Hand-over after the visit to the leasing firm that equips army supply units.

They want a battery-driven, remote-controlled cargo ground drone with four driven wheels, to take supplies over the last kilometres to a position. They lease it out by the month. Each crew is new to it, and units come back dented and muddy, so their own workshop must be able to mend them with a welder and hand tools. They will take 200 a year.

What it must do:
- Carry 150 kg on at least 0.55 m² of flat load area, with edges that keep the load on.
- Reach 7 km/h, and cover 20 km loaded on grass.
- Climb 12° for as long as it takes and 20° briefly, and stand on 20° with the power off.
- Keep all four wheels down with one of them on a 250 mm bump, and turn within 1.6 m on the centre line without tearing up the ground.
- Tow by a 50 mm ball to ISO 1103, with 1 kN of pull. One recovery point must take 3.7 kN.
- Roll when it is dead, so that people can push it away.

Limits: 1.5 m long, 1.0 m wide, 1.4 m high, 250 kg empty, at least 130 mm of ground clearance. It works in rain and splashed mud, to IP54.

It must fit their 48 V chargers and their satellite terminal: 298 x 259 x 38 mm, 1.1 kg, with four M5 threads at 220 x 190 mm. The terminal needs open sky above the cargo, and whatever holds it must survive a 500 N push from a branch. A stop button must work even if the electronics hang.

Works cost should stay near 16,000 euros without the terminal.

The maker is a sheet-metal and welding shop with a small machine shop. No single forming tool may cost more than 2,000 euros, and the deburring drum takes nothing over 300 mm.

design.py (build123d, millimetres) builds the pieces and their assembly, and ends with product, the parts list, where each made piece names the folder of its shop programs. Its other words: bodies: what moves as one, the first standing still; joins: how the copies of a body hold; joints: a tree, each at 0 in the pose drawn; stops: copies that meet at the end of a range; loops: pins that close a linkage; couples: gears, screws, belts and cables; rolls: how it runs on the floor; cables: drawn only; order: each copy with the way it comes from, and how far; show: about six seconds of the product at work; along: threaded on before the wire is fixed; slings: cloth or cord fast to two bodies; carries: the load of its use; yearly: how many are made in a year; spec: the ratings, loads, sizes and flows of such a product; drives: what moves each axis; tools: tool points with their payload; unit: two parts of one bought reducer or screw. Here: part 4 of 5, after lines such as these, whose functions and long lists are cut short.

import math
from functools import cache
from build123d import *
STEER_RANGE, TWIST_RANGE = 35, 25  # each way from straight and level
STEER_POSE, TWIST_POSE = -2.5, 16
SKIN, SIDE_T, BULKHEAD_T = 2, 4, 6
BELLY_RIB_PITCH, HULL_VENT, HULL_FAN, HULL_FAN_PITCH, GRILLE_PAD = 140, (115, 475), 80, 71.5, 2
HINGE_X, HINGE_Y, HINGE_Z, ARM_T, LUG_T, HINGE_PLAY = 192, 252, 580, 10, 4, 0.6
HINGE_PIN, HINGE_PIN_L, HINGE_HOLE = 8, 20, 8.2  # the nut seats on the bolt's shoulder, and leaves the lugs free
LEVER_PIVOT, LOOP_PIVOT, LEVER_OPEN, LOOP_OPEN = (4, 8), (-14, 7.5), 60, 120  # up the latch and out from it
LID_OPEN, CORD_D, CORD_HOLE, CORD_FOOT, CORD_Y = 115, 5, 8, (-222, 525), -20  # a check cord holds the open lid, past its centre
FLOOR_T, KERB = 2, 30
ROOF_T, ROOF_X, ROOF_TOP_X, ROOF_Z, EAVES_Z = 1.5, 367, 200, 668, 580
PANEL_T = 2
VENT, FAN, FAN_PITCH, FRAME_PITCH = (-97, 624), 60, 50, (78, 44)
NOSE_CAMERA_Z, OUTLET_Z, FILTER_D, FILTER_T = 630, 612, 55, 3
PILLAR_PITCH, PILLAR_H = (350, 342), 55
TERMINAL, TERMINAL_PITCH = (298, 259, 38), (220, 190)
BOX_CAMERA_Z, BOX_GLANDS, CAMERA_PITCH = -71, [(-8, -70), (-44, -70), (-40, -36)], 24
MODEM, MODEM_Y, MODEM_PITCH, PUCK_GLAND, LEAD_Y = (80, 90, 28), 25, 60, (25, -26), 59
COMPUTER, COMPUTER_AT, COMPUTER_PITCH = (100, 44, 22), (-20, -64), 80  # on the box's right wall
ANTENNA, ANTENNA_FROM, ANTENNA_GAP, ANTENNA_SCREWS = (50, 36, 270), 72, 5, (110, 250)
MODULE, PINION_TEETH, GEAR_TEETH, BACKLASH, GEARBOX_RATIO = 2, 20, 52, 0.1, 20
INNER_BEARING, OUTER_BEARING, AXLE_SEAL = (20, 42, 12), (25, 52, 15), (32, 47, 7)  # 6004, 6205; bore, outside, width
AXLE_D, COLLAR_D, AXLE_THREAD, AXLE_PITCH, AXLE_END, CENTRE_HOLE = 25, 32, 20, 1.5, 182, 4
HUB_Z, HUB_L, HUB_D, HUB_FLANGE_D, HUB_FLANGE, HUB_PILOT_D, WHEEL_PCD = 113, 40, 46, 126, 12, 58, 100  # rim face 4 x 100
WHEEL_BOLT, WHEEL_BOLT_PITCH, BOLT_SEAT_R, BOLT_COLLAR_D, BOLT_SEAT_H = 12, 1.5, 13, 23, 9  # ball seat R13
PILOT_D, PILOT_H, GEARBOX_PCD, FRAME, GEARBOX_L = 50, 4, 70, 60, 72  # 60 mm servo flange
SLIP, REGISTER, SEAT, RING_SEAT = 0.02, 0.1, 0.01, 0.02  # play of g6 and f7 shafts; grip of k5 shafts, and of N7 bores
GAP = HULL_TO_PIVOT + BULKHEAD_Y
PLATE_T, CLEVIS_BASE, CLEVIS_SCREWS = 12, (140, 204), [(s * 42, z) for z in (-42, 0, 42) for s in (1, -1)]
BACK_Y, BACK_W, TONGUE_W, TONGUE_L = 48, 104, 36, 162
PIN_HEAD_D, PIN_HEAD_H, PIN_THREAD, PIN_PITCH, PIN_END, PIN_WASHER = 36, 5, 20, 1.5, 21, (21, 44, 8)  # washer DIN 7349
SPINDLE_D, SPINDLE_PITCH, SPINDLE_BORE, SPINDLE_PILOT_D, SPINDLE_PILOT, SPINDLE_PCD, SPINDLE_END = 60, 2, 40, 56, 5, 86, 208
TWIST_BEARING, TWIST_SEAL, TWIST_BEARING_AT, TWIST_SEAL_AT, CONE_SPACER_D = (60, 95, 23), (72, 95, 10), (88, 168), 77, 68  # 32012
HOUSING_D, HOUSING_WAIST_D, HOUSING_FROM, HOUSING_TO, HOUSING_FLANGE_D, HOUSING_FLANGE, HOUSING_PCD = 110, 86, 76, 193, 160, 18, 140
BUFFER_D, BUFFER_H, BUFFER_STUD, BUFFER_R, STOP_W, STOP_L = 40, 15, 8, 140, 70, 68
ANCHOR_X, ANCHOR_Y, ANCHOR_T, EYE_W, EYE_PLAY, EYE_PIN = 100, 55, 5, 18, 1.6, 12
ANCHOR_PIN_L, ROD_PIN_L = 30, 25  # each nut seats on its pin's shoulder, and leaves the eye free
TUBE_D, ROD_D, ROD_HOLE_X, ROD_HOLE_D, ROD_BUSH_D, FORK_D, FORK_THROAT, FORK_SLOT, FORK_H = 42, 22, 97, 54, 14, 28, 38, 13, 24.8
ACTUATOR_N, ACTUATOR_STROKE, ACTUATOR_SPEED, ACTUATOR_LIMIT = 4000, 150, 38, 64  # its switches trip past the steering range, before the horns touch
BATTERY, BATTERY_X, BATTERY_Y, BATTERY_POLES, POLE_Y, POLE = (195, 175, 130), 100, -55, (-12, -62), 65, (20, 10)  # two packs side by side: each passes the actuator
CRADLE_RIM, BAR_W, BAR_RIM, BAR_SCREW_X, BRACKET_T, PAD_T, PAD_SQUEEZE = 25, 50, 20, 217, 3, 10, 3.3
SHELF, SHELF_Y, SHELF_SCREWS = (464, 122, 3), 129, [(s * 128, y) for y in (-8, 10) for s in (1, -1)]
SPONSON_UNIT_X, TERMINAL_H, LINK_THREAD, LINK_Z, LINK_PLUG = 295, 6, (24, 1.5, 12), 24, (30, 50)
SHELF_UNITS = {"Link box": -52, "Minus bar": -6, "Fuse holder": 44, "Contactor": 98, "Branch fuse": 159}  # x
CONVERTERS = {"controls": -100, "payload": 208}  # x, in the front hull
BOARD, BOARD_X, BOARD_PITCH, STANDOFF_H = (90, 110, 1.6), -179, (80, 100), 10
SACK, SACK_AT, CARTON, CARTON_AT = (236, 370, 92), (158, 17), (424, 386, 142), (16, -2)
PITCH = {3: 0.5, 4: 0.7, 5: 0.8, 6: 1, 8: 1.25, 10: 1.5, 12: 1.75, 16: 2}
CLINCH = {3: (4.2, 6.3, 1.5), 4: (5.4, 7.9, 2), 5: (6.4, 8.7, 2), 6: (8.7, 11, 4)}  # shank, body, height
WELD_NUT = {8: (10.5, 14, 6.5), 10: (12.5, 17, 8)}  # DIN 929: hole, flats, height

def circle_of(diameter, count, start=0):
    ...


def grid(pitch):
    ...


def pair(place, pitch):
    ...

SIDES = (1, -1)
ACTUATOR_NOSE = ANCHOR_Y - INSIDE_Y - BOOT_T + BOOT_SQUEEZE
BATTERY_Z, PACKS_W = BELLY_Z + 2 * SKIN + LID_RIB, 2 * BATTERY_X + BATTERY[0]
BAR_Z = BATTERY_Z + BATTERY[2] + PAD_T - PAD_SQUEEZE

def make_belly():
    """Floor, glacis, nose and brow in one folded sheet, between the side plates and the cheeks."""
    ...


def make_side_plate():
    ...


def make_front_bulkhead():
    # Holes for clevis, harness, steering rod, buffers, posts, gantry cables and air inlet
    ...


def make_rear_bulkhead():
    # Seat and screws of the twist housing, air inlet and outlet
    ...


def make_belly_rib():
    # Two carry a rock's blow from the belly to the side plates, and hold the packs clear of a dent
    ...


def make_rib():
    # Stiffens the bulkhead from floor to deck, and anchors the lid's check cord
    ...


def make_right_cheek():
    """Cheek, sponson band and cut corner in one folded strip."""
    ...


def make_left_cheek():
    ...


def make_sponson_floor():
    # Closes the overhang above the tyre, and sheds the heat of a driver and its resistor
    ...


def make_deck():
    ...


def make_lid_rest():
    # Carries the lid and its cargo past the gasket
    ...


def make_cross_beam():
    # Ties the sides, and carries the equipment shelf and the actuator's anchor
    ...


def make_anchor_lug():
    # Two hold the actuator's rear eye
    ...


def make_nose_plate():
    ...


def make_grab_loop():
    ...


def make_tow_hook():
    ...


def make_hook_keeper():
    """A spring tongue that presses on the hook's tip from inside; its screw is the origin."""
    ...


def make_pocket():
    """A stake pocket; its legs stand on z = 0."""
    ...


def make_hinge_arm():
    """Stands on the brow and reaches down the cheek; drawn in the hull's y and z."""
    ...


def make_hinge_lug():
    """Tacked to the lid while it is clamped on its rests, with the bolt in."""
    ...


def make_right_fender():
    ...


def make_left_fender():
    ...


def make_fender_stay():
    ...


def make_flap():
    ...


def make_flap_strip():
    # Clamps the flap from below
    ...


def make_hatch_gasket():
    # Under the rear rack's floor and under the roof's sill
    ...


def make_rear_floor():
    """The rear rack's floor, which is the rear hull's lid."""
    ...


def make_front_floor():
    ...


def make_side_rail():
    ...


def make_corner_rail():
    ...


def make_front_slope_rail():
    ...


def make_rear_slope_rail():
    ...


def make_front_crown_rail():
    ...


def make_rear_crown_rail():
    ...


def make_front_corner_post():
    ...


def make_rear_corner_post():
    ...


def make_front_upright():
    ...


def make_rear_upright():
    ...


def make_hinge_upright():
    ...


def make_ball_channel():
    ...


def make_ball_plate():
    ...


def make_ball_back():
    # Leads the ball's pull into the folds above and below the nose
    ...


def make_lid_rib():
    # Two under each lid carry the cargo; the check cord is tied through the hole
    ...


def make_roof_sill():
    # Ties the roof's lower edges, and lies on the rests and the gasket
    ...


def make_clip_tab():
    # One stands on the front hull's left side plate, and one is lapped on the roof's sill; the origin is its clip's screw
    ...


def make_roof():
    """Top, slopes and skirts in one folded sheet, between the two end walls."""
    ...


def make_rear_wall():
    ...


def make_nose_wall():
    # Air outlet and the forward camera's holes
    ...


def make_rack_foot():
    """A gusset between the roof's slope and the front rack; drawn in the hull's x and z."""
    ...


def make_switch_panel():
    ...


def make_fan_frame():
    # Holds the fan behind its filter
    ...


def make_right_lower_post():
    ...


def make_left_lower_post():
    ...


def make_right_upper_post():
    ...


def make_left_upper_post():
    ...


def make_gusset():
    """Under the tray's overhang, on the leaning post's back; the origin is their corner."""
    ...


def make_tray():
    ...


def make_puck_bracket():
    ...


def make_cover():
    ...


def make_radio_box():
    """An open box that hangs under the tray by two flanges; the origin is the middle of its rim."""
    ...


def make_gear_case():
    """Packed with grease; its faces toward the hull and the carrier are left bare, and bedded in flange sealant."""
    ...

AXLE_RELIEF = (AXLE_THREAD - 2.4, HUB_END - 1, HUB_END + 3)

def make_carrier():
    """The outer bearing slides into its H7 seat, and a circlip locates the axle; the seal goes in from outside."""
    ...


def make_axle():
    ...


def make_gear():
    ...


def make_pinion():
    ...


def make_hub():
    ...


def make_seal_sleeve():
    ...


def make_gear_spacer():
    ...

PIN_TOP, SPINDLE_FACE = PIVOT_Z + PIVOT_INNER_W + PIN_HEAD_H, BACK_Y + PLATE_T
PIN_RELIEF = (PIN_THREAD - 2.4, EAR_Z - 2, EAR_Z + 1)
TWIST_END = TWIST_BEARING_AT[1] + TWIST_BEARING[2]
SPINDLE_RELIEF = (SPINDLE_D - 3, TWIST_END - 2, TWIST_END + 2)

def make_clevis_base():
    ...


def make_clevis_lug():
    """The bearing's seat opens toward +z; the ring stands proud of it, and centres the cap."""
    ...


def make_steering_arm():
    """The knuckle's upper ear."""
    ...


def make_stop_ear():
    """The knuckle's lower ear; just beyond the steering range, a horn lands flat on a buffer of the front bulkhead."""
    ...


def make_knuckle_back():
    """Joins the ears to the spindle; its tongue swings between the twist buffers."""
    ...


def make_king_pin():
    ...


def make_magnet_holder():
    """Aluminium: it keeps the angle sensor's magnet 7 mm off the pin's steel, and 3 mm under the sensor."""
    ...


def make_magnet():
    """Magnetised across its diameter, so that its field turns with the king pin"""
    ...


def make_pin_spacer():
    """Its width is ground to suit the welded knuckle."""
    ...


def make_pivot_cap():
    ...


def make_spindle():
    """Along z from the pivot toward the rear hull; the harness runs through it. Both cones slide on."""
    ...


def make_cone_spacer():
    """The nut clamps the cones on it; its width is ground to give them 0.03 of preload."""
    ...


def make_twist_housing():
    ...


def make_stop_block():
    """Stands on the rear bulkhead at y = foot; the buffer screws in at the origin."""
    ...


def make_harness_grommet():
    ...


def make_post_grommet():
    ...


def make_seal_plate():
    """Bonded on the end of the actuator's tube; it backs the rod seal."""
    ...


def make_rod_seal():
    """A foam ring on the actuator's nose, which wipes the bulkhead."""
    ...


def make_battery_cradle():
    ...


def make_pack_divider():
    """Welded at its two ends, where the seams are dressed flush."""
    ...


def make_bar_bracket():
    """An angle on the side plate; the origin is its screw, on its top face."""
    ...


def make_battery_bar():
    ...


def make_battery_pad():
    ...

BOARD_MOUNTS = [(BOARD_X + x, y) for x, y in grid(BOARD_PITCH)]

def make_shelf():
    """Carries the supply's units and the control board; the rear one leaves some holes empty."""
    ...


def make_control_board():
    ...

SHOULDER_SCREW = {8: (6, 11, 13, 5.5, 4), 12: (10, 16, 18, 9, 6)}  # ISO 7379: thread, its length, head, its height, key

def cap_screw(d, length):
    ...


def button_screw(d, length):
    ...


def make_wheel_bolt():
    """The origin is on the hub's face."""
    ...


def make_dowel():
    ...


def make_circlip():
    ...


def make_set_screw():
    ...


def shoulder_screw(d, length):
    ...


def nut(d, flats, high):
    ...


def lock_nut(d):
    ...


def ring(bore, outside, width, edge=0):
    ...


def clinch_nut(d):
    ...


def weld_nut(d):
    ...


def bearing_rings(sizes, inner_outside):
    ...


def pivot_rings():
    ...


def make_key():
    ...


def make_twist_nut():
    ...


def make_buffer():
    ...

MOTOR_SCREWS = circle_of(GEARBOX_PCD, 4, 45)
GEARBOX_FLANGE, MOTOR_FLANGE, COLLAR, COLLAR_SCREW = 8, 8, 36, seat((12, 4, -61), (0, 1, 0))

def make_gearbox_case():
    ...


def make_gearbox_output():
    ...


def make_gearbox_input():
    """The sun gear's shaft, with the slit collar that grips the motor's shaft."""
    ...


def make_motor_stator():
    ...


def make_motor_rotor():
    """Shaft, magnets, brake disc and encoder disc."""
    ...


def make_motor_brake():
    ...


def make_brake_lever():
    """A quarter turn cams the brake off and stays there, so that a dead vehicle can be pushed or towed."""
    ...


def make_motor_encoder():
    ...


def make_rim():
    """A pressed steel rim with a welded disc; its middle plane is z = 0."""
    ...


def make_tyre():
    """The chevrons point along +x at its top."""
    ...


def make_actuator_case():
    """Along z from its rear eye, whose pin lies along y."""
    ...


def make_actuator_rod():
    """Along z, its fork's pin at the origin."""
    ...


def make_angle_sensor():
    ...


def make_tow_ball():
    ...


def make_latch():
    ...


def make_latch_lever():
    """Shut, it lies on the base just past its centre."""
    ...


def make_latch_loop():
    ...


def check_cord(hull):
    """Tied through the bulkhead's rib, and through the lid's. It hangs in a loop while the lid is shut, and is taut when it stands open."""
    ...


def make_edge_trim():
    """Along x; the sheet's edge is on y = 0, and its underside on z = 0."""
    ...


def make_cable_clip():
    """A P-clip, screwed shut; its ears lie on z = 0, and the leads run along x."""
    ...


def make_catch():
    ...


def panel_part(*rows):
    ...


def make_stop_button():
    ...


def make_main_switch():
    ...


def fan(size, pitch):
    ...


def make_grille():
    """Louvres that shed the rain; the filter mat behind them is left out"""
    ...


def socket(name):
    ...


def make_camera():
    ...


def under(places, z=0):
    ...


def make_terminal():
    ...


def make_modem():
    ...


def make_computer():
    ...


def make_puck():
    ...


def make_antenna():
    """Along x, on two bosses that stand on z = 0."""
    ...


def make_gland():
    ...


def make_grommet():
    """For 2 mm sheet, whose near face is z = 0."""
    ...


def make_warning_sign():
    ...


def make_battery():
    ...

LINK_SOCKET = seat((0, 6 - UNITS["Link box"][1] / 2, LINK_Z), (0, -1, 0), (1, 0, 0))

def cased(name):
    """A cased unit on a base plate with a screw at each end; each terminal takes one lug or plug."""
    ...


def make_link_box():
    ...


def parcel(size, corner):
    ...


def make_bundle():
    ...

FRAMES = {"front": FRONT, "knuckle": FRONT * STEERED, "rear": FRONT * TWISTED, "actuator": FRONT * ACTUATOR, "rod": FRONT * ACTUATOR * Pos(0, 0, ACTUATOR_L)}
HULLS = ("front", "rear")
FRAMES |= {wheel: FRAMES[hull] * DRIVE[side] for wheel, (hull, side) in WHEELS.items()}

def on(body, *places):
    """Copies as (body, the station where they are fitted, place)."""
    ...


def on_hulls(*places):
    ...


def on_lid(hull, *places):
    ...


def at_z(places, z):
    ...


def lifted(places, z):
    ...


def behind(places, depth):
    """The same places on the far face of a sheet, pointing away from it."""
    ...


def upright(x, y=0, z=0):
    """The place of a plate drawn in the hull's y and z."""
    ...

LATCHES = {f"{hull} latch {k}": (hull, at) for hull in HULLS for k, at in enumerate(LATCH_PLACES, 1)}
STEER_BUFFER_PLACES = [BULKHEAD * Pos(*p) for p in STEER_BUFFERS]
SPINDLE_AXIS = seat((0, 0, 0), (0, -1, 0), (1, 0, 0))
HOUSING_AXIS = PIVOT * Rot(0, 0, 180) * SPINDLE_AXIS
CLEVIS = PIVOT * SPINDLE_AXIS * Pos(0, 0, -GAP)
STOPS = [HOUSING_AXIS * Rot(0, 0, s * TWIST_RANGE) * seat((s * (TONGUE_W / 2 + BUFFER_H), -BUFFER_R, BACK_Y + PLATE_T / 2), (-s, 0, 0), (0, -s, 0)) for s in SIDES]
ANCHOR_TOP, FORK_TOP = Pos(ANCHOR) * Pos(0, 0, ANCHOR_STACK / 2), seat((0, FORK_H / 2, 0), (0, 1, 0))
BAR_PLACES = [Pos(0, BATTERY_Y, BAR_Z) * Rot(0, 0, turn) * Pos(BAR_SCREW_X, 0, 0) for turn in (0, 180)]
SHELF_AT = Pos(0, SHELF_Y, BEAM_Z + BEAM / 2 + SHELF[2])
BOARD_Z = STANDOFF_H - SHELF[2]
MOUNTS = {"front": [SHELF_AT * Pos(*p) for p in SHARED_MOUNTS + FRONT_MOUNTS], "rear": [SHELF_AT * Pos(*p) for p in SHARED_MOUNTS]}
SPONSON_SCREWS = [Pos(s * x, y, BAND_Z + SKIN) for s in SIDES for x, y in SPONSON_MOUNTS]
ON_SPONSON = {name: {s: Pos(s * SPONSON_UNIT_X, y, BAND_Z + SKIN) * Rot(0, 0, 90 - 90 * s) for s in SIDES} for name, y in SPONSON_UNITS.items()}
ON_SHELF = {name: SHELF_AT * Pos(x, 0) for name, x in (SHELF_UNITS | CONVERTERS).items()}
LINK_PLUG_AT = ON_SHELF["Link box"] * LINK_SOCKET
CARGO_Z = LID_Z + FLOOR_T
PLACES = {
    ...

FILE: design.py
    "Spindle screw": on("knuckle", *(SPINDLE_AXIS * at for at in under(circle_of(SPINDLE_PCD, 6), BACK_Y))),
    "Twist bearing cone": on("knuckle", *(SPINDLE_AXIS * Pos(0, 0, z) for z in TWIST_BEARING_AT)),
    "Twist bearing cup": on("rear", *(HOUSING_AXIS * Pos(0, 0, z) for z in TWIST_BEARING_AT)),
    "Cone spacer": on("knuckle", SPINDLE_AXIS),
    "Twist seal": on("rear", HOUSING_AXIS * Pos(0, 0, TWIST_SEAL_AT)),
    "Twist nut": on("knuckle", SPINDLE_AXIS * Pos(0, 0, TWIST_END)),
    "Twist housing": on("rear", HOUSING_AXIS),
    "Housing screw": on("rear", *(HOUSING_AXIS * at for at in under(circle_of(HOUSING_PCD, 6), GAP - HOUSING_FLANGE))),
    "Stop block": on("rear", *STOPS),
    "Buffer": on("rear", *STOPS) + on("front", *STEER_BUFFER_PLACES),
    "Harness grommet": on("front", *behind([CLEVIS], 1 - PLATE_T)) + on("knuckle", SPINDLE_AXIS * Pos(0, 0, SPINDLE_FACE - 3)),
    "Actuator case": on("actuator"),
    "Actuator rod": on("rod"),
    "Seal plate": on("actuator", Pos(0, 0, ACTUATOR_NOSE)),
    "Rod seal": on("actuator", Pos(0, 0, ACTUATOR_NOSE)),
    "Anchor pin": on("front", ANCHOR_TOP),
    "Anchor nut": on("front", *behind([ANCHOR_TOP], ANCHOR_PIN_L)),
    "Rod pin": on("rod", FORK_TOP),
    "Rod nut": on("rod", *behind([FORK_TOP], ROD_PIN_L)),
    # Supply and controls
    "Battery cradle": on_hulls(Pos(0, BATTERY_Y, BATTERY_Z - SKIN)),
    "Pack divider": on_hulls(upright(0, BATTERY_Y, BATTERY_Z)),
    "Battery": on_hulls(*pair(Pos(0, BATTERY_Y, BATTERY_Z), 2 * BATTERY_X)),
    "Battery bar": on_hulls(Pos(0, BATTERY_Y, BAR_Z)),
    "Battery pad": on_hulls(Pos(0, BATTERY_Y, BAR_Z)),
    "Bar bracket": on_hulls(*BAR_PLACES),
    "Bar nut": on_hulls(*behind(BAR_PLACES, BRACKET_T)),
    "Bar screw": on_hulls(*lifted(BAR_PLACES, SKIN)),
    "Shelf": on_hulls(SHELF_AT),
    "Shelf screw": on_hulls(*(SHELF_AT * Pos(*p) for p in SHELF_SCREWS)),
    "Shelf nut": [c for hull in HULLS for c in on(hull, *behind(MOUNTS[hull], SHELF[2]))],
    "Unit screw": [c for hull in HULLS for c in on(hull, *lifted(MOUNTS[hull], 4))],
    "Motor driver": on_hulls(*ON_SPONSON["Motor driver"].values()),
    "Brake resistor": on_hulls(*ON_SPONSON["Brake resistor"].values()),
    "Sponson screw": on_hulls(*lifted(SPONSON_SCREWS, 4)),
    **{name: on_hulls(ON_SHELF[name]) for name in SHELF_UNITS},
    "Link plug": on_hulls(LINK_PLUG_AT),
    "Converter": on("front", *(ON_SHELF[name] for name in CONVERTERS)),
    "Standoff": on("front", *(SHELF_AT * at for at in at_z(BOARD_MOUNTS, -SHELF[2]))),
    "Control board": on("front", SHELF_AT * Pos(BOARD_X, 0, BOARD_Z)),
    "Board screw": on("front", *(SHELF_AT * at for at in at_z(BOARD_MOUNTS, BOARD_Z + BOARD[2]))),
    # Cargo
    "Sack": on_lid("rear", *pair(Pos(0, SACK_AT[1], CARGO_Z), 2 * SACK_AT[0])),
    "Bundle": on_lid("rear", Pos(0, 0, CARGO_Z + SACK[2])),
    "Carton": on_lid("front", Pos(*CARTON_AT, ROOF_Z + FLOOR_T)),
}


def copies(name, shape):
    return [at * shape for _, _, at in PLACES[name]]


if __name__ == "__main__":
    assembly = Compound(children=[
        *copies("Belly", make_belly()),  # Belly
        *copies("Belly rib", make_belly_rib()),  # Belly rib
        *copies("Side plate", make_side_plate()),  # Side plate
        *copies("Case nut", weld_nut(8)),  # Case nut
        *copies("Front bulkhead", make_front_bulkhead()),  # Front bulkhead
        *copies("Rear bulkhead", make_rear_bulkhead()),  # Rear bulkhead
        *copies("Bulkhead nut", weld_nut(10)),  # Bulkhead nut
        *copies("Buffer nut", weld_nut(BUFFER_STUD)),  # Buffer nut
        *copies("Rib", make_rib()),  # Rib
        *copies("Right cheek", make_right_cheek()),  # Right cheek
        *copies("Left cheek", make_left_cheek()),  # Left cheek
        *copies("Sponson floor", make_sponson_floor()),  # Sponson floor
        *copies("Sponson nut", clinch_nut(4)),  # Sponson nut
        *copies("Deck", make_deck()),  # Deck
        *copies("Cross beam", make_cross_beam()),  # Cross beam
        *copies("Anchor lug", make_anchor_lug()),  # Anchor lug
        *copies("Nose plate", make_nose_plate()),  # Nose plate
        *copies("Grab loop", make_grab_loop()),  # Grab loop
        *copies("Tow hook", make_tow_hook()),  # Tow hook
        *copies("Hook keeper", make_hook_keeper()),  # Hook keeper
        *copies("Keeper screw", button_screw(5, 8)),  # Keeper screw
        *copies("Pocket", make_pocket()),  # Pocket
        *copies("Hinge arm", make_hinge_arm()),  # Hinge arm
        *copies("Hinge lug", make_hinge_lug()),  # Hinge lug
        *copies("Hinge bolt", shoulder_screw(HINGE_PIN, HINGE_PIN_L)),  # Hinge bolt
        *copies("Hinge nut", lock_nut(6)),  # Hinge nut
        *copies("Right fender", make_right_fender()),  # Right fender
        *copies("Left fender", make_left_fender()),  # Left fender
        *copies("Fender stay", make_fender_stay()),  # Fender stay
        *copies("Fender screw", button_screw(5, 8)),  # Fender screw
        *copies("Cheek nut", clinch_nut(5)),  # Cheek nut
        *copies("Flap", make_flap()),  # Flap
        *copies("Flap strip", make_flap_strip()),  # Flap strip
        *copies("Flap screw", button_screw(5, 10)),  # Flap screw
        *copies("Latch", make_latch()),  # Latch
        *copies("Latch lever", make_latch_lever()),  # Latch lever
        *copies("Latch loop", make_latch_loop()),  # Latch loop
        *copies("Latch screw", button_screw(4, 8)),  # Latch screw
        *copies("Latch nut", clinch_nut(4)),  # Latch nut
        *copies("Catch", make_catch()),  # Catch
        *copies("Catch screw", button_screw(4, 8)),  # Catch screw
        *copies("Catch nut", clinch_nut(4)),  # Catch nut
        *copies("Lid rest", make_lid_rest()),  # Lid rest
        *copies("Hatch gasket", make_hatch_gasket()),  # Hatch gasket
        *copies("Front check cord", check_cord("front")),  # Front check cord
        *copies("Rear check cord", check_cord("rear")),  # Rear check cord
        *copies("Inlet grille", make_grille()),  # Inlet grille
        *copies("Hull fan", fan(HULL_FAN, HULL_FAN_PITCH)),  # Hull fan
        *copies("Inlet screw", button_screw(4, 40)),  # Inlet screw
        *copies("Inlet nut", lock_nut(4)),  # Inlet nut
        *copies("Outlet grille", make_grille()),  # Outlet grille
        *copies("Outlet screw", button_screw(4, 16)),  # Outlet screw
        *copies("Outlet nut", lock_nut(4)),  # Outlet nut
        *copies("Front floor", make_front_floor()),  # Front floor
        *copies("Rear floor", make_rear_floor()),  # Rear floor
        *copies("Side rail", make_side_rail()),  # Side rail
        *copies("Corner rail", make_corner_rail()),  # Corner rail
        *copies("Front slope rail", make_front_slope_rail()),  # Front slope rail
        *copies("Rear slope rail", make_rear_slope_rail()),  # Rear slope rail
        *copies("Front crown rail", make_front_crown_rail()),  # Front crown rail
        *copies("Rear crown rail", make_rear_crown_rail()),  # Rear crown rail
        *copies("Front corner post", make_front_corner_post()),  # Front corner post
        *copies("Rear corner post", make_rear_corner_post()),  # Rear corner post
        *copies("Front upright", make_front_upright()),  # Front upright
        *copies("Rear upright", make_rear_upright()),  # Rear upright
        *copies("Hinge upright", make_hinge_upright()),  # Hinge upright
        *copies("Lid rib", make_lid_rib()),  # Lid rib
        *copies("Ball back", make_ball_back()),  # Ball back
        *copies("Ball channel", make_ball_channel()),  # Ball channel
        *copies("Ball plate", make_ball_plate()),  # Ball plate
        *copies("Tow ball", make_tow_ball()),  # Tow ball
        *copies("Ball washer", ring(17, 30, 3)),  # Ball washer
        *copies("Ball nut", lock_nut(16)),  # Ball nut
        *copies("Roof", make_roof()),  # Roof
        *copies("Rear wall", make_rear_wall()),  # Rear wall
        *copies("Nose wall", make_nose_wall()),  # Nose wall
        *copies("Roof sill", make_roof_sill()),  # Roof sill
        *copies("Edge trim", make_edge_trim()),  # Edge trim
        *copies("Clip tab", make_clip_tab()),  # Clip tab
        *copies("Cable clip", make_cable_clip()),  # Cable clip
        *copies("Clip screw", cap_screw(4, 12)),  # Clip screw
        *copies("Clip nut", lock_nut(4)),  # Clip nut
        *copies("Rack foot", make_rack_foot()),  # Rack foot
        *copies("Switch panel", make_switch_panel()),  # Switch panel
        *copies("Panel screw", button_screw(4, 8)),  # Panel screw
        *copies("Panel nut", clinch_nut(4)),  # Panel nut
        *copies("Push button", panel_part((16, -28, 0), (19, 0, 2), (13, 2, 3))),  # Push button
        *copies("Button nut", nut(16, 19, 3)),  # Button nut
        *copies("Main switch", make_main_switch()),  # Main switch
        *copies("Stop button", make_stop_button()),  # Stop button
        *copies("Switch nut", nut(22, 26, 4)),  # Switch nut
        *copies("Vent filter", panel_part((FILTER_D, 0, FILTER_T))),  # Vent filter
        *copies("Fan frame", make_fan_frame()),  # Fan frame
        *copies("Frame screw", button_screw(4, 6)),  # Frame screw
        *copies("Fan", fan(FAN, FAN_PITCH)),  # Fan
        *copies("Fan screw", button_screw(4, 40)),  # Fan screw
        *copies("Fan nut", lock_nut(4)),  # Fan nut
        *copies("Nose camera", make_camera()),  # Nose camera
        *copies("Nose camera screw", button_screw(3, 8)),  # Nose camera screw
        *copies("Sensor socket", socket("sensor")),  # Sensor socket
        *copies("Sensor socket nut", nut(16, 19, 3)),  # Sensor socket nut
        *copies("Socket", socket("payload")),  # Socket
        *copies("Socket nut", nut(22, 26, 4)),  # Socket nut
        *copies("Charge socket", socket("charge")),  # Charge socket
        *copies("Charge socket nut", nut(28, 32, 4)),  # Charge socket nut
        *copies("Right lower post", make_right_lower_post()),  # Right lower post
        *copies("Left lower post", make_left_lower_post()),  # Left lower post
        *copies("Right upper post", make_right_upper_post()),  # Right upper post
        *copies("Left upper post", make_left_upper_post()),  # Left upper post
        *copies("Post screw", cap_screw(8, 25)),  # Post screw
        *copies("Post nut", lock_nut(8)),  # Post nut
        *copies("Post grommet", make_post_grommet()),  # Post grommet
        *copies("Grommet", make_grommet()),  # Grommet
        *copies("Gusset", make_gusset()),  # Gusset
        *copies("Tray", make_tray()),  # Tray
        *copies("Puck bracket", make_puck_bracket()),  # Puck bracket
        *copies("Puck", make_puck()),  # Puck
        *copies("Puck nut", nut(12, 18, 6)),  # Puck nut
        *copies("Terminal", make_terminal()),  # Terminal
        *copies("Pillar", nut(5, 10, PILLAR_H)),  # Pillar
        *copies("Tray screw", button_screw(5, 10)),  # Tray screw
        *copies("Cover", make_cover()),  # Cover
        *copies("Cover screw", button_screw(5, 10)),  # Cover screw
        *copies("Radio box", make_radio_box()),  # Radio box
        *copies("Box screw", button_screw(4, 6)),  # Box screw
        *copies("Box nut", clinch_nut(4)),  # Box nut
        *copies("Radio", make_modem()),  # Radio
        *copies("Radio screw", button_screw(4, 8)),  # Radio screw
        *copies("Computer", make_computer()),  # Computer
        *copies("Computer screw", button_screw(4, 8)),  # Computer screw
        *copies("Rear camera", make_camera()),  # Rear camera
        *copies("Rear camera screw", button_screw(3, 8)),  # Rear camera screw
        *copies("Gland", make_gland()),  # Gland
        *copies("Gland nut", nut(12, 18, 6)),  # Gland nut
        *copies("Antenna", make_antenna()),  # Antenna
        *copies("Antenna screw", cap_screw(6, 12)),  # Antenna screw
        *copies("Warning sign", make_warning_sign()),  # Warning sign
        *copies("Gear case", make_gear_case()),  # Gear case
        *copies("Case dowel", make_dowel()),  # Case dowel
        *copies("Case screw", cap_screw(8, 30)),  # Case screw
        *copies("Through screw", cap_screw(8, 70)),  # Through screw
        *copies("Carrier", make_carrier()),  # Carrier
        *copies("Carrier screw", cap_screw(6, 20)),  # Carrier screw
        *copies("Inner bearing race", bearing_rings(INNER_BEARING, 27)[0]),  # Inner bearing race
        *copies("Inner bearing ring", bearing_rings(INNER_BEARING, 27)[1]),  # Inner bearing ring
        *copies("Outer bearing race", bearing_rings(OUTER_BEARING, 33.6)[0]),  # Outer bearing race
        *copies("Outer bearing ring", bearing_rings(OUTER_BEARING, 33.6)[1]),  # Outer bearing ring
        *copies("Circlip", make_circlip()),  # Circlip
        *copies("Axle seal", ring(*AXLE_SEAL, 0.5)),  # Axle seal
        *copies("Axle", make_axle()),  # Axle
        *copies("Gear key", make_key()),  # Gear key
        *copies("Hub key", make_key()),  # Hub key
        *copies("Gear", make_gear()),  # Gear
        *copies("Gear spacer", make_gear_spacer()),  # Gear spacer
        *copies("Seal sleeve", make_seal_sleeve()),  # Seal sleeve
        *copies("Hub", make_hub()),  # Hub
        *copies("Axle washer", ring(21, 37, 3)),  # Axle washer
        *copies("Axle nut", lock_nut(AXLE_THREAD)),  # Axle nut
        *copies("Rim", make_rim()),  # Rim
        *copies("Tyre", make_tyre()),  # Tyre
        *copies("Wheel bolt", make_wheel_bolt()),  # Wheel bolt
        *copies("Pinion", make_pinion()),  # Pinion
        *copies("Pinion screw", make_set_screw()),  # Pinion screw
        *copies("Gearbox case", make_gearbox_case()),  # Gearbox case
        *copies("Gearbox output", make_gearbox_output()),  # Gearbox output
        *copies("Gearbox input", make_gearbox_input()),  # Gearbox input
        *copies("Collar screw", cap_screw(4, 12)),  # Collar screw
        *copies("Gearbox screw", cap_screw(5, 16)),  # Gearbox screw
        *copies("Motor stator", make_motor_stator()),  # Motor stator
        *copies("Motor rotor", make_motor_rotor()),  # Motor rotor
        *copies("Motor brake", make_motor_brake()),  # Motor brake
        *copies("Brake lever", make_brake_lever()),  # Brake lever
        *copies("Motor encoder", make_motor_encoder()),  # Motor encoder
        *copies("Motor screw", cap_screw(5, 16)),  # Motor screw
        *copies("Clevis base", make_clevis_base()),  # Clevis base
        *copies("Clevis dowel", make_dowel()),  # Clevis dowel
        *copies("Clevis screw", cap_screw(10, 30)),  # Clevis screw
        *copies("Clevis lug", make_clevis_lug()),  # Clevis lug
        *copies("Pivot bearing ball", pivot_rings()[0]),  # Pivot bearing ball
        *copies("Pivot bearing ring", pivot_rings()[1]),  # Pivot bearing ring
        *copies("Pivot cap", make_pivot_cap()),  # Pivot cap
        *copies("Cap screw", cap_screw(5, 30)),  # Cap screw
        *copies("Angle sensor", make_angle_sensor()),  # Angle sensor
        *copies("Sensor screw", cap_screw(4, 12)),  # Sensor screw
        *copies("Magnet holder", make_magnet_holder()),  # Magnet holder
        *copies("Magnet", make_magnet()),  # Magnet
        *copies("Steering arm", make_steering_arm()),  # Steering arm
        *copies("Rod bush", ring(EYE_PIN, ROD_BUSH_D + RING_SEAT, PLATE_T, 0.3)),  # Rod bush
        *copies("Stop ear", make_stop_ear()),  # Stop ear
        *copies("Knuckle back", make_knuckle_back()),  # Knuckle back
        *copies("King pin", make_king_pin()),  # King pin
        *copies("Pin spacer", make_pin_spacer()),  # Pin spacer
        *copies("Pin washer", ring(*PIN_WASHER)),  # Pin washer
        *copies("Pin nut", lock_nut(PIN_THREAD)),  # Pin nut
        *copies("Spindle", make_spindle()),  # Spindle
        *copies("Spindle screw", cap_screw(8, 25)),  # Spindle screw
        *copies("Twist bearing cone", bearing_rings(TWIST_BEARING, 78)[0]),  # Twist bearing cone
        *copies("Twist bearing cup", bearing_rings(TWIST_BEARING, 78)[1]),  # Twist bearing cup
        *copies("Cone spacer", make_cone_spacer()),  # Cone spacer
        *copies("Twist seal", ring(*TWIST_SEAL, 0.5)),  # Twist seal
        *copies("Twist nut", make_twist_nut()),  # Twist nut
        *copies("Twist housing", make_twist_housing()),  # Twist housing
        *copies("Housing screw", cap_screw(10, 35)),  # Housing screw
        *copies("Stop block", make_stop_block()),  # Stop block
        *copies("Buffer", make_buffer()),  # Buffer
        *copies("Harness grommet", make_harness_grommet()),  # Harness grommet
        *copies("Actuator case", make_actuator_case()),  # Actuator case
        *copies("Actuator rod", make_actuator_rod()),  # Actuator rod
        *copies("Seal plate", make_seal_plate()),  # Seal plate
        *copies("Rod seal", make_rod_seal()),  # Rod seal
        *copies("Anchor pin", shoulder_screw(EYE_PIN, ANCHOR_PIN_L)),  # Anchor pin
        *copies("Anchor nut", lock_nut(10)),  # Anchor nut
        *copies("Rod pin", shoulder_screw(EYE_PIN, ROD_PIN_L)),  # Rod pin
        *copies("Rod nut", lock_nut(10)),  # Rod nut
        *copies("Battery cradle", make_battery_cradle()),  # Battery cradle
        *copies("Pack divider", make_pack_divider()),  # Pack divider
        *copies("Battery", make_battery()),  # Battery
        *copies("Battery bar", make_battery_bar()),  # Battery bar
        *copies("Battery pad", make_battery_pad()),  # Battery pad
        *copies("Bar bracket", make_bar_bracket()),  # Bar bracket
        *copies("Bar nut", clinch_nut(6)),  # Bar nut
        *copies("Bar screw", cap_screw(6, 10)),  # Bar screw
        *copies("Shelf", make_shelf()),  # Shelf
        *copies("Shelf screw", button_screw(4, 8)),  # Shelf screw
        *copies("Shelf nut", clinch_nut(4)),  # Shelf nut
        *copies("Unit screw", cap_screw(4, 10)),  # Unit screw
        *copies("Motor driver", cased("Motor driver")),  # Motor driver
        *copies("Brake resistor", cased("Brake resistor")),  # Brake resistor
        *copies("Sponson screw", cap_screw(4, 8)),  # Sponson screw
        *copies("Fuse holder", cased("Fuse holder")),  # Fuse holder
        *copies("Branch fuse", cased("Branch fuse")),  # Branch fuse
        *copies("Contactor", cased("Contactor")),  # Contactor
        *copies("Minus bar", cased("Minus bar")),  # Minus bar
        *copies("Link box", make_link_box()),  # Link box
        *copies("Link plug", panel_part((LINK_THREAD[0], -LINK_THREAD[2], 0), (LINK_PLUG[0], 0, LINK_PLUG[1]))),  # Link plug
        *copies("Converter", cased("Converter")),  # Converter
        *copies("Standoff", ring(3, CLINCH[3][0], STANDOFF_H)),  # Standoff
        *copies("Control board", make_control_board()),  # Control board
        *copies("Board screw", button_screw(3, 6)),  # Board screw
        *copies("Sack", parcel(SACK, 34)),  # Sack
        *copies("Bundle", make_bundle()),  # Bundle
        *copies("Carton", parcel(CARTON, 8)),  # Carton
    ])


# ======================================================================== The product

def of(name, station=None):
    """The names of a piece's copies, or of those fitted at one station."""
    return [f"{name}-{k}" for k, (_, where, _) in enumerate(PLACES[name], 1) if station in (None, where)]


def place_of(copy):
    name, _, number = copy.rpartition("-")
    return PLACES[name][int(number) - 1][2]


def point(frame, *at):
    return [round(v, 4) for v in (frame * Pos(*at)).position]


def way(frame, *along):
    return [round(v, 7) for v in ((frame * Pos(*along)).position - frame.position).normalized()]


OLIVE, STEEL, ALUMINIUM = "#4c553a paint", "mild steel S235", "aluminium 6061-T6"


def made(material, finish, *names):
    return {name: {"folder": name.lower().replace(" ", "_"), "material": material, "finish": finish} for name in names}


def standard(size, *names):
    return {name: {"bought": size} | ({"finish": "zinc steel"} if size.startswith(("ISO7380", "ISO4762")) else {}) for name in names}


def unit(name, finish, grams, material="steel", **more):
    return {"bought": name, "finish": finish, "material": material, "grams": grams, **more}


def thread(male, d, start, end, places=((0, 0),), pitch=None):
    return [{"male": male, "d": d, "pitch": pitch or PITCH[d], "from": [*p, start], "to": [*p, end]} for p in places]


def welded_nut(d, grams):
    return unit(f"weld nut DIN 929 M{d}", OLIVE, grams, threads=thread(False, d, -1, WELD_NUT[d][2]))


def shouldered(d, length, grams):
    size, tail, *_ = SHOULDER_SCREW[d]
    return unit(f"shoulder screw ISO 7379 {d}x{length}, stainless", "stainless steel", grams, "stainless steel", threads=thread(True, size, -length, -length - tail))


MOTOR = "brushless servo motor 48 V 800 W 4800 rpm, 1.6 Nm, 4.8 Nm peak, 60 mm frame, with 3.2 Nm spring-applied brake, hand release and encoder"
GEARBOX = f"planetary gearbox {GEARBOX_RATIO}:1, 60 mm frame, 44 Nm, 70 Nm peak, 3 kN radial"
ACTUATOR_UNIT = (f"ball-screw linear actuator 48 V 250 W, 4 kN, 18 kN static, 150 mm stroke, with bushed eyes, a brake that slips at 6 kN, hand override, "
                 f"limit switches set {ACTUATOR_LIMIT} mm each side of the middle, and CAN driver")
WHEEL = "wheel 5.00-8, tractor tread, on a steel rim 4 x 100 with ball seats"
LATCH = "adjustable toggle latch with catch and safety lock, 100 mm, 1.8 kN"
CAMERA = unit("camera 12 V 1 W, sealed, with M12 lens", "black plastic", 45, "aluminium", threads=thread(False, 3, 0, -9, [(s * CAMERA_PITCH / 2, 0) for s in SIDES]))
PANEL_NUT = unit("panel nut M22x1", "nickel", 6, "brass", threads=thread(False, 22, 0, 4, pitch=1))
SMALL_PANEL_NUT = unit("panel nut M16x1", "nickel", 3, "brass", threads=thread(False, 16, 0, 3, pitch=1))
GRILLE = unit("louvred filter grille 80x80, IP54", "#3a3d30 plastic", 20, "ASA")
CORD = unit("polyester cord 5 mm, 4 kN", "black fabric", 14, "fabric")
PIVOT_UNIT = "spherical plain bearing GE30UK-2RS, PTFE-lined, maintenance-free"

PIECES = {
    **made(STEEL, OLIVE, "Belly", "Belly rib", "Rib", "Right cheek", "Left cheek", "Sponson floor", "Deck", "Cross beam", "Anchor lug", "Nose plate", "Grab loop",
           "Pocket", "Hinge arm", "Hinge lug", "Lid rest", "Lid rib", "Roof sill", "Flap strip", "Front floor", "Rear floor", "Side rail", "Corner rail", "Front slope rail",
           "Rear slope rail", "Front crown rail", "Rear crown rail", "Front corner post", "Rear corner post", "Front upright", "Rear upright", "Hinge upright", "Ball channel", "Ball plate", "Roof",
           "Rear wall", "Nose wall", "Rack foot", "Gusset", "Tray", "Puck bracket", "Battery cradle", "Pack divider", "Battery bar", "Bar bracket"),
    **made("structural steel S355", OLIVE, "Side plate", "Right fender", "Left fender", "Fender stay", "Right lower post", "Left lower post", "Right upper post", "Left upper post",
           "Front bulkhead", "Rear bulkhead", "Tow hook", "Clevis base", "Clevis lug", "Steering arm", "Stop ear", "Knuckle back", "Stop block", "Ball back"),
    **made("stainless spring steel 301", OLIVE, "Hook keeper"),
    **made("aluminium 5052-H32", OLIVE, "Radio box"),
    **made("aluminium 5052-H32", "#444b38 paint", "Switch panel"),
    **made("aluminium 5052-H32", "aluminium", "Shelf", "Fan frame", "Seal plate"),
    **made(ALUMINIUM, OLIVE, "Gear case", "Carrier", "Twist housing", "Pivot cap"),
    **made(ALUMINIUM, "aluminium", "Magnet holder"),
    **made("alloy steel 42CrMo4", "zinc steel", "Axle", "King pin", "Spindle"),
    **made("case-hardening steel 16MnCr5", "steel", "Gear", "Pinion"),
    **made("steel C45", "zinc steel", "Hub"),
    **made("steel C45", "steel", "Cone spacer"),
    **made("stainless steel 420", "stainless steel", "Seal sleeve"),
    **made("stainless steel 303", "stainless steel", "Gear spacer", "Pin spacer"),
    **made("rubber EPDM", "black rubber", "Flap", "Harness grommet", "Post grommet"),
    **made("foam", "black foam", "Hatch gasket", "Rod seal", "Battery pad"),  # soft closed-cell EPDM
    **made("ASA", "#4f6350 plastic", "Cover"),
    **made("FR4", "green", "Control board"),
    **made(STEEL, OLIVE, "Clip tab"),
    # Screws without a lock nut are set with threadlocker, which also seals those that pass through a hull.
    # Clevis, twist housing, posts, sockets, grilles, fan frame and switch panel are bedded in sealant, which is left out
    **standard("ISO7380 M3x6", "Board screw"), **standard("ISO7380 M3x8", "Nose camera screw", "Rear camera screw"),
    **standard("ISO7380 M4x6", "Frame screw", "Box screw"), **standard("ISO7380 M4x8", "Latch screw", "Catch screw", "Panel screw", "Radio screw", "Computer screw", "Shelf screw"),
    **standard("ISO7380 M4x16", "Outlet screw"), **standard("ISO7380 M4x40", "Fan screw", "Inlet screw"),
    **standard("ISO7380 M5x8", "Keeper screw", "Fender screw"), **standard("ISO7380 M5x10", "Flap screw", "Tray screw", "Cover screw"),
    **standard("ISO4762 M4x8", "Sponson screw"), **standard("ISO4762 M4x10", "Unit screw"), **standard("ISO4762 M4x12", "Sensor screw", "Collar screw", "Clip screw"),
    **standard("ISO4762 M5x16", "Gearbox screw", "Motor screw"), **standard("ISO4762 M5x30", "Cap screw"),
    **standard("ISO4762 M6x10", "Bar screw"), **standard("ISO4762 M6x12", "Antenna screw"), **standard("ISO4762 M6x20", "Carrier screw"),
    **standard("ISO4762 M8x25", "Post screw", "Spindle screw"), **standard("ISO4762 M8x30", "Case screw"), **standard("ISO4762 M8x70", "Through screw"),
    **standard("ISO4762 M10x30", "Clevis screw"), **standard("ISO4762 M10x35", "Housing screw"), **standard("ISO4026 M4x6", "Pinion screw"), **standard("ISO2338 8x18", "Case dowel", "Clevis dowel"),
    **standard("ISO10511 M4", "Fan nut", "Inlet nut", "Outlet nut", "Clip nut"), **standard("ISO7040 M6", "Hinge nut"), **standard("ISO7040 M8", "Post nut"), **standard("ISO7040 M10", "Anchor nut", "Rod nut"),
    **standard("ISO7040 M16", "Ball nut"), **standard("ISO10511 M20x1.5", "Axle nut", "Pin nut"), **standard("ISO4035 M12x1.5", "Puck nut", "Gland nut"),
    **standard("ISO7089 M16", "Ball washer"), **standard("ISO7089 M20", "Axle washer"),
    **standard("CLINCH M4", "Latch nut", "Catch nut", "Panel nut", "Box nut", "Shelf nut", "Sponson nut"), **standard("CLINCH M5", "Cheek nut"), **standard("CLINCH M6", "Bar nut"), **standard("STANDOFF M3x10", "Standoff"),
    **standard("BEARING 6004", "Inner bearing race", "Inner bearing ring"), **standard("BEARING 6205", "Outer bearing race", "Outer bearing ring"),
    **standard("GLAND M12", "Gland"),
    "Magnet": unit("diametrically magnetised disc magnet 6 x 3, NdFeB N35", "steel", 0.6),
    "Case nut": welded_nut(8, 6),
    "Buffer nut": welded_nut(BUFFER_STUD, 6),
    "Bulkhead nut": welded_nut(10, 11),
    "Wheel bolt": unit("wheel bolt M12x1.5, ball seat R13, 10.9", "zinc steel", 48, threads=thread(True, WHEEL_BOLT, 0, -HUB_FLANGE - 2, pitch=WHEEL_BOLT_PITCH)),
    "Pin washer": unit("heavy washer DIN 7349 M20, 21x44x8, hardened", "zinc steel", 74),
    "Circlip": unit("circlip DIN 472 52x2", "blackened steel", 9, "spring steel", flexible=True),
    "Rod bush": unit("wrapped bronze bush 12x14x12, PTFE-lined, maintenance-free", "bronze", 4, "bronze"),
    "Gear key": unit("parallel key DIN 6885 A 8x7x28", "steel", 11),
    "Hub key": unit("parallel key DIN 6885 A 8x7x28", "steel", 11),
    "Axle seal": unit("radial shaft seal 32x47x7 NBR", "black rubber", 12, "rubber NBR"),
    "Twist seal": unit("radial shaft seal 72x95x10 NBR", "black rubber", 50, "rubber NBR"),
    "Pivot bearing ball": unit(PIVOT_UNIT, "steel", 70),

    "Pivot bearing ring": unit(PIVOT_UNIT, "steel", 90),
    "Twist bearing cone": unit("tapered roller bearing 32012", "steel", 370),
    "Twist bearing cup": unit("tapered roller bearing 32012", "steel", 220),
    "Twist nut": unit("self-locking bearing nut KMK12, M60x2", "steel", 160, threads=thread(False, SPINDLE_D, 0, 13, pitch=SPINDLE_PITCH)),
    "Buffer": unit("polyurethane buffer 40x15, 95 Shore A, with M8 stud", "black rubber", 40, "rubber PU", threads=thread(True, BUFFER_STUD, 0, -PLATE_T)),
    "Hinge bolt": shouldered(HINGE_PIN, HINGE_PIN_L, 15),
    "Anchor pin": shouldered(EYE_PIN, ANCHOR_PIN_L, 50),
    "Rod pin": shouldered(EYE_PIN, ROD_PIN_L, 46),
    "Rim": unit(WHEEL, OLIVE, 1900),
    "Tyre": unit(WHEEL, "black rubber", 3800, "rubber NR"),
    "Gearbox case": unit(GEARBOX, "aluminium", 750, "aluminium", threads=thread(False, 5, -GEARBOX_L, 12 - GEARBOX_L, MOTOR_SCREWS)),
    "Gearbox output": unit(GEARBOX, "steel", 320),
    "Gearbox input": unit(GEARBOX, "steel", 110, threads=[{"male": False, "d": 4, "pitch": PITCH[4], "from": point(COLLAR_SCREW, 0, 0, -4.75), "to": point(COLLAR_SCREW, 0, 0, -16)}]),
    "Motor stator": unit(MOTOR, "black paint", 1000, "aluminium"),
    "Motor rotor": unit(MOTOR, "steel", 480),
    "Motor brake": unit(MOTOR, "dark grey paint", 420),
    "Brake lever": unit(MOTOR, "#b0202a plastic", 10, "aluminium"),
    "Motor encoder": unit(MOTOR, "black plastic", 60, "PA6"),
    "Actuator case": unit(ACTUATOR_UNIT, "dark grey paint", 2900, "aluminium"),
    "Actuator rod": unit(ACTUATOR_UNIT, "stainless steel", 700, "stainless steel"),
    "Angle sensor": unit("touchless Hall angle sensor 5 V, absolute, sealed, for a gap of 1 to 5 mm", "black plastic", 30, "PA6"),
    "Tow ball": unit("tow ball 50 mm ISO 1103, M16 shank", "chrome", 720, threads=thread(True, 16, 0, -33)),
    "Latch": unit(LATCH, "zinc steel", 13),
    "Latch lever": unit(LATCH, "zinc steel", 40),
    "Latch loop": unit(LATCH, "zinc steel", 17),
    "Catch": unit(LATCH, "zinc steel", 12),
    "Front check cord": CORD,
    "Rear check cord": CORD,
    "Edge trim": unit("rubber edge trim for 2 mm sheet", "black rubber", 6, "rubber EPDM"),
    "Cable clip": unit("cushioned P-clip 11 mm for M4, stainless band", "stainless steel", 4, "stainless steel"),
    "Push button": unit("push button 16 mm 12 V 2 A, sealed", "dark grey plastic", 12, "PA6", threads=thread(True, 16, 0, -14, pitch=1)),
    "Button nut": SMALL_PANEL_NUT,
    "Stop button": unit("emergency stop switch 22 mm, latching, 24 V 5 A", "#b0202a plastic", 45, "PA6", threads=thread(True, 22, 0, -14, pitch=1)),
    "Main switch": unit("rotary main switch 22 mm, 60 V 20 A", "black plastic", 120, "PA6", threads=thread(True, 22, -PANEL_T, 9, pitch=1)),
    "Switch nut": PANEL_NUT,
    "Sensor socket": unit("signal socket 16 mm, 3 poles, keyed, with its plug", "#3a3d30 paint", 30, "aluminium", threads=thread(True, 16, 0, -16, pitch=1)),
    "Sensor socket nut": SMALL_PANEL_NUT,
    "Socket": unit("payload socket 22 mm, 4 poles, keyed, with screw cap, 12 V 10 A", "#3a3d30 paint", 55, "aluminium", threads=thread(True, 22, 0, -16, pitch=1)),
    "Socket nut": PANEL_NUT,
    "Charge socket": unit("charging socket 28 mm, 2 poles, keyed, touch-proof, with screw cap, 60 V 20 A", "#3a3d30 paint", 80, "aluminium", threads=thread(True, 28, 0, -16, pitch=1)),
    "Charge socket nut": unit("panel nut M28x1", "nickel", 9, "brass", threads=thread(False, 28, 0, 4, pitch=1)),
    "Fan": unit("fan 60x60x25 12 V 2 W, sealed", "black plastic", 65, "PBT"),
    "Hull fan": unit("fan 80x80x25 12 V 6 W, 110 m3/h, sealed", "black plastic", 100, "PBT"),
    "Inlet grille": GRILLE,
    "Outlet grille": GRILLE,
    "Vent filter": unit("water-repellent filter pad 55x3, self-adhesive", "black foam", 2, "felt"),
    "Grommet": unit("open rubber grommet for a 22 mm hole in 2 mm sheet", "black rubber", 2, "rubber EPDM"),
    "Nose camera": CAMERA,
    "Rear camera": CAMERA,
    "Terminal": unit("flat satellite terminal 12 V 40 W", "white plastic", 1100, "PC", threads=thread(False, 5, 0, 12, grid(TERMINAL_PITCH))),
    "Pillar": unit("hexagon spacer M5x55", "aluminium", 10, "aluminium", threads=thread(False, 5, 0, PILLAR_H)),
    "Radio": unit("radio modem and network switch 12 V 8 W, sealed", "aluminium", 220, "aluminium", threads=thread(False, 4, 0, 10, [(s * MODEM_PITCH / 2, 0) for s in SIDES])),
    "Computer": unit("onboard computer 12 V 10 W with GNSS receiver, two-channel video encoder, serial port and Ethernet, sealed", "aluminium", 160, "aluminium",
                     threads=thread(False, 4, 0, -10, [(s * COMPUTER_PITCH / 2, 0) for s in SIDES])),
    "Puck": unit("GNSS antenna, screw mount", "black plastic", 60, "ASA", threads=thread(True, 12, 0, -14, pitch=1.5)),
    "Antenna": unit("control link antenna in a radome", OLIVE, 300, "ASA", threads=thread(False, 6, 0, 14, [(x, 0) for x in ANTENNA_SCREWS])),
    "Warning sign": unit("self-adhesive warning sign 30x110: crushing hazard, press stop before reaching in", "#e3b420 plastic", 2, "PC"),
    "Battery": unit("lithium-ion battery 48 V 30 Ah 60 A with protection board and thermistor", "#27324a plastic", 6700, "ABS"),
    "Motor driver": unit("servo driver 48 V 20 A, 40 A peak, with soft start, CAN, brake chopper, and a safe torque off input that also cuts its brake output", "black paint", 400, "aluminium"),
    "Brake resistor": unit("brake resistor 4.7 ohm 200 W, aluminium-clad, with thermostat", "aluminium", 250, "aluminium"),
    "Fuse holder": unit("four-way fuse holder on a bus bar, with 100, 50, 20 and 5 A 58 V fuses", "black plastic", 180, "PA6"),
    "Branch fuse": unit("four-way fuse holder on a bus bar, with 40, 40, 15 and 5 A 58 V fuses", "black plastic", 180, "PA6"),
    "Minus bar": unit("bus bar 150 A with eight studs and a cover", "black plastic", 130, "PA6"),
    "Contactor": unit("contactor 48 V 150 A, coil 12 V 4 W, with two auxiliary contacts", "grey plastic", 230, "PA6"),
    "Link box": unit("terminal box with a keyed socket, 2 x 60 A and 7 x 5 A", "grey plastic", 130, "PA6", threads=[
        {"male": False, "d": LINK_THREAD[0], "pitch": LINK_THREAD[1], "from": point(LINK_SOCKET, 0, 0, 0), "to": point(LINK_SOCKET, 0, 0, -LINK_THREAD[2] - 1)}]),
    "Link plug": unit("keyed plug, 2 x 60 A and 7 x 5 A, with screw coupling", "black plastic", 70, "PA6", threads=thread(True, LINK_THREAD[0], 0, -LINK_THREAD[2], pitch=LINK_THREAD[1])),
    "Converter": unit("DC converter 48 V to 12 V 10 A, short-circuit-proof", "aluminium", 220, "aluminium"),
    "Sack": unit("sack of supplies", "#e6e1ea plastic", 8000, "PP", prop=True),
    "Bundle": unit("wrapped cargo bundle", "#aaa09c plastic", 40000, "PP", prop=True),
    "Carton": unit("carton of supplies", "#b8825c paint", 25000, "card", prop=True),
}
PIECES["Hook keeper"]["flexible"] = True
PIECES["Axle"]["threads"] = thread(True, AXLE_THREAD, AXLE_RELIEF[2], AXLE_END, pitch=AXLE_PITCH)
PIECES["King pin"]["threads"] = thread(True, PIN_THREAD, PIN_END, PIN_RELIEF[1], pitch=PIN_PITCH)
PIECES["Spindle"]["threads"] = thread(True, SPINDLE_D, SPINDLE_RELIEF[2], SPINDLE_END, pitch=SPINDLE_PITCH)

BODIES = {"front": []}
for piece, placed in PLACES.items():
    for number, (body, _, _) in enumerate(placed, 1):
        BODIES.setdefault(body, []).append(f"{piece}-{number}")


def joined(how, these, those):
    """Joins each of these to its share of those."""
    return [[copy, those[k * len(those) // len(these)], how] for k, copy in enumerate(these)]


def hull_joins(hull):
    """MIG seams, pressed nuts and glued seals of one hull and its rack."""
    n = lambda *names: [copy for name in names for copy in of(name, hull)]
    End = hull.title()
    belly, sides, cheeks, bulkhead, floor = n("Belly"), n("Side plate"), n("Right cheek", "Left cheek"), n(f"{End} bulkhead"), n(f"{End} floor")
    posts, uprights, corners, slope_rails, crown_rails = n(f"{End} corner post"), n(f"{End} upright"), n("Corner rail"), n(f"{End} slope rail"), n(f"{End} crown rail")
    seams = [(sides + cheeks + bulkhead + n("Deck", "Belly rib", "Nose plate", "Hinge arm"), belly), (sides + cheeks + n("Rib", "Deck", "Bulkhead nut", "Buffer nut"), bulkhead), (cheeks, sides),
             (n("Sponson floor"), sides), (n("Case nut"), sides), (n("Belly rib") * 2, sides), (n("Belly rib"), n("Battery cradle")),
             (n("Bar bracket"), sides), (sides, n("Cross beam")), (cheeks, n("Deck")), (n("Grab loop"), n("Nose plate")), (n("Lid rest"), n("Deck")), (n("Pack divider"), n("Battery cradle")),
             *((n(name), cheeks) for name in ("Sponson floor", "Tow hook", "Pocket", "Fender stay")),
             (posts + uprights, floor), (posts, n("Side rail")), (corners, n("Side rail")), (slope_rails, corners), (slope_rails, crown_rails * 2), (uprights, crown_rails * 2),
             (n("Hinge lug"), n("Nose wall") or floor), (n("Lid rib"), n("Roof") or floor)]
    pressed = [(n("Cheek nut"), cheeks), (n("Latch nut"), cheeks), (n("Catch nut"), n("Rear wall") or floor), (n("Bar nut"), n("Bar bracket")), (n("Shelf nut", "Standoff"), n("Shelf")),
               (n("Sponson nut"), n("Sponson floor"))]
    return ([j for pieces in seams for j in joined("weld", *pieces)] + [j for pieces in pressed for j in joined("press", *pieces)]
            + joined("glue", n("Hatch gasket"), n("Deck")) + joined("glue", n("Battery pad"), n("Battery bar")))


def all_of(*names):
    return [copy for name in names for copy in of(name)]


JOINS = [
    *hull_joins("front"), *hull_joins("rear"),
    *(j for these, those in [
        (["Anchor lug"], ["Cross beam-1"]), (["Stop block"], ["Rear bulkhead-1"]), (["Hinge upright"], ["Rear floor-1"]), (["Ball back"], ["Nose plate-2"]), (["Hinge upright"], of("Rear slope rail")[::2]),
        (["Ball channel", "Ball plate"], ["Ball back-1"]), (["Ball plate"], ["Ball channel-1"]), (["Roof", "Rear wall", "Nose wall"], ["Roof sill-1"]),
        (["Clip tab"], ["Side plate-2", "Roof sill-1"]), (["Rear wall", "Nose wall", "Rack foot", "Front floor"], ["Roof-1"]), (["Rack foot"], ["Front floor-1"]),
        (["Right lower post", "Left lower post"], all_of("Right upper post", "Left upper post")), (["Gusset"], all_of("Right upper post", "Left upper post")),
        (["Right upper post", "Left upper post", "Gusset", "Puck bracket"], ["Tray-1"]), (["Clevis lug"], ["Clevis base-1"]), (["Steering arm", "Stop ear"], ["Knuckle back-1"]),
    ] for j in joined("weld", all_of(*these), those)),
    *(j for these, those in [
        ("Panel nut", "Rear wall"), ("Box nut", "Tray"), ("Inner bearing race", "Axle"), ("Outer bearing race", "Axle"), ("Case dowel", "Gear case"), ("Clevis dowel", "Clevis base"),
        ("Axle seal", "Carrier"), ("Pivot bearing ring", "Clevis lug"), ("Twist bearing cup", "Twist housing"), ("Rod bush", "Steering arm"), ("Twist seal", "Twist housing"),
    ] for j in joined("press", of(these), of(those))),
    *joined("press", all_of("Harness grommet", "Post grommet"), ["Clevis base-1", "Spindle-1", "Front bulkhead-1"]),
    *joined("snap", of("Grommet"), ["Tray-1", "Left upper post-1", "Left upper post-1"]),
    *joined("snap", of("Circlip"), of("Carrier")),
    *joined("glue", of("Warning sign"), all_of("Right lower post", "Left lower post")),
    *joined("glue", all_of("Vent filter", "Edge trim"), ["Rear wall-1", "Roof sill-1"]),
    *([f"{hull.title()} check cord-1", of(rib, hull)[0], "tie"] for hull in HULLS for rib in ("Rib", "Lid rib")),
    *joined("clamp", of("Gearbox input"), of("Motor rotor")),
    ["Magnet holder-1", "King pin-1", "glue"], ["Magnet-1", "Magnet holder-1", "glue"], ["Seal plate-1", "Actuator case-1", "glue"], ["Rod seal-1", "Seal plate-1", "glue"],
    *joined("rests", of("Sack"), ["Rear floor-1"]), *(["Bundle-1", sack, "rests"] for sack in of("Sack")), ["Carton-1", "Front floor-1", "rests"],
]

KNUCKLE, REAR = FRAMES["knuckle"], FRAMES["rear"]
RATIO = GEARBOX_RATIO * GEAR_TEETH / PINION_TEETH
STEER_TRAVEL, TWIST_TRAVEL = ([s * reach - pose for s in (-1, 1)] for reach, pose in ((STEER_RANGE, STEER_POSE), (TWIST_RANGE, TWIST_POSE)))


def hinge(name, body, moves, frame, at=(0, 0, 0), axis=(0, 0, 1), **more):
    return {"name": name, "type": "hinge", "on": body, "moves": moves, "at": point(frame, *at), "axis": way(frame, *axis), **more}


def lid_joints(hull):
    """Two toggle latches draw the lid onto its rests. Each lever is lifted and its loose loop swung off the catch; then the lid opens onto its check cord."""
    latches = {latch: FRAMES[hull] * at for latch, (where, at) in LATCHES.items() if where == hull}
    joints, unlatched = [], {}
    for (latch, frame), *pair_held in zip(latches.items(), of("Latch lever", hull), of("Latch", hull)):
        lever, loop = f"{latch} lever", f"{latch} loop"
        joints += [hinge(lever, hull, lever, frame, (0, *LEVER_PIVOT), (-1, 0, 0), range=[0, LEVER_OPEN], after={loop: LOOP_OPEN / 2}, holds_by=pair_held),
                   hinge(loop, lever, loop, frame, (0, *LOOP_PIVOT), (1, 0, 0), slack=True)]
        unlatched |= {lever: LEVER_OPEN, loop: LOOP_OPEN}
    return [*joints, hinge(f"{hull} lid", hull, f"{hull} lid", FRAMES[hull], (0, HINGE_Y, HINGE_Z), (-1, 0, 0), range=[0, LID_OPEN], after=unlatched, holds_by="hand")]
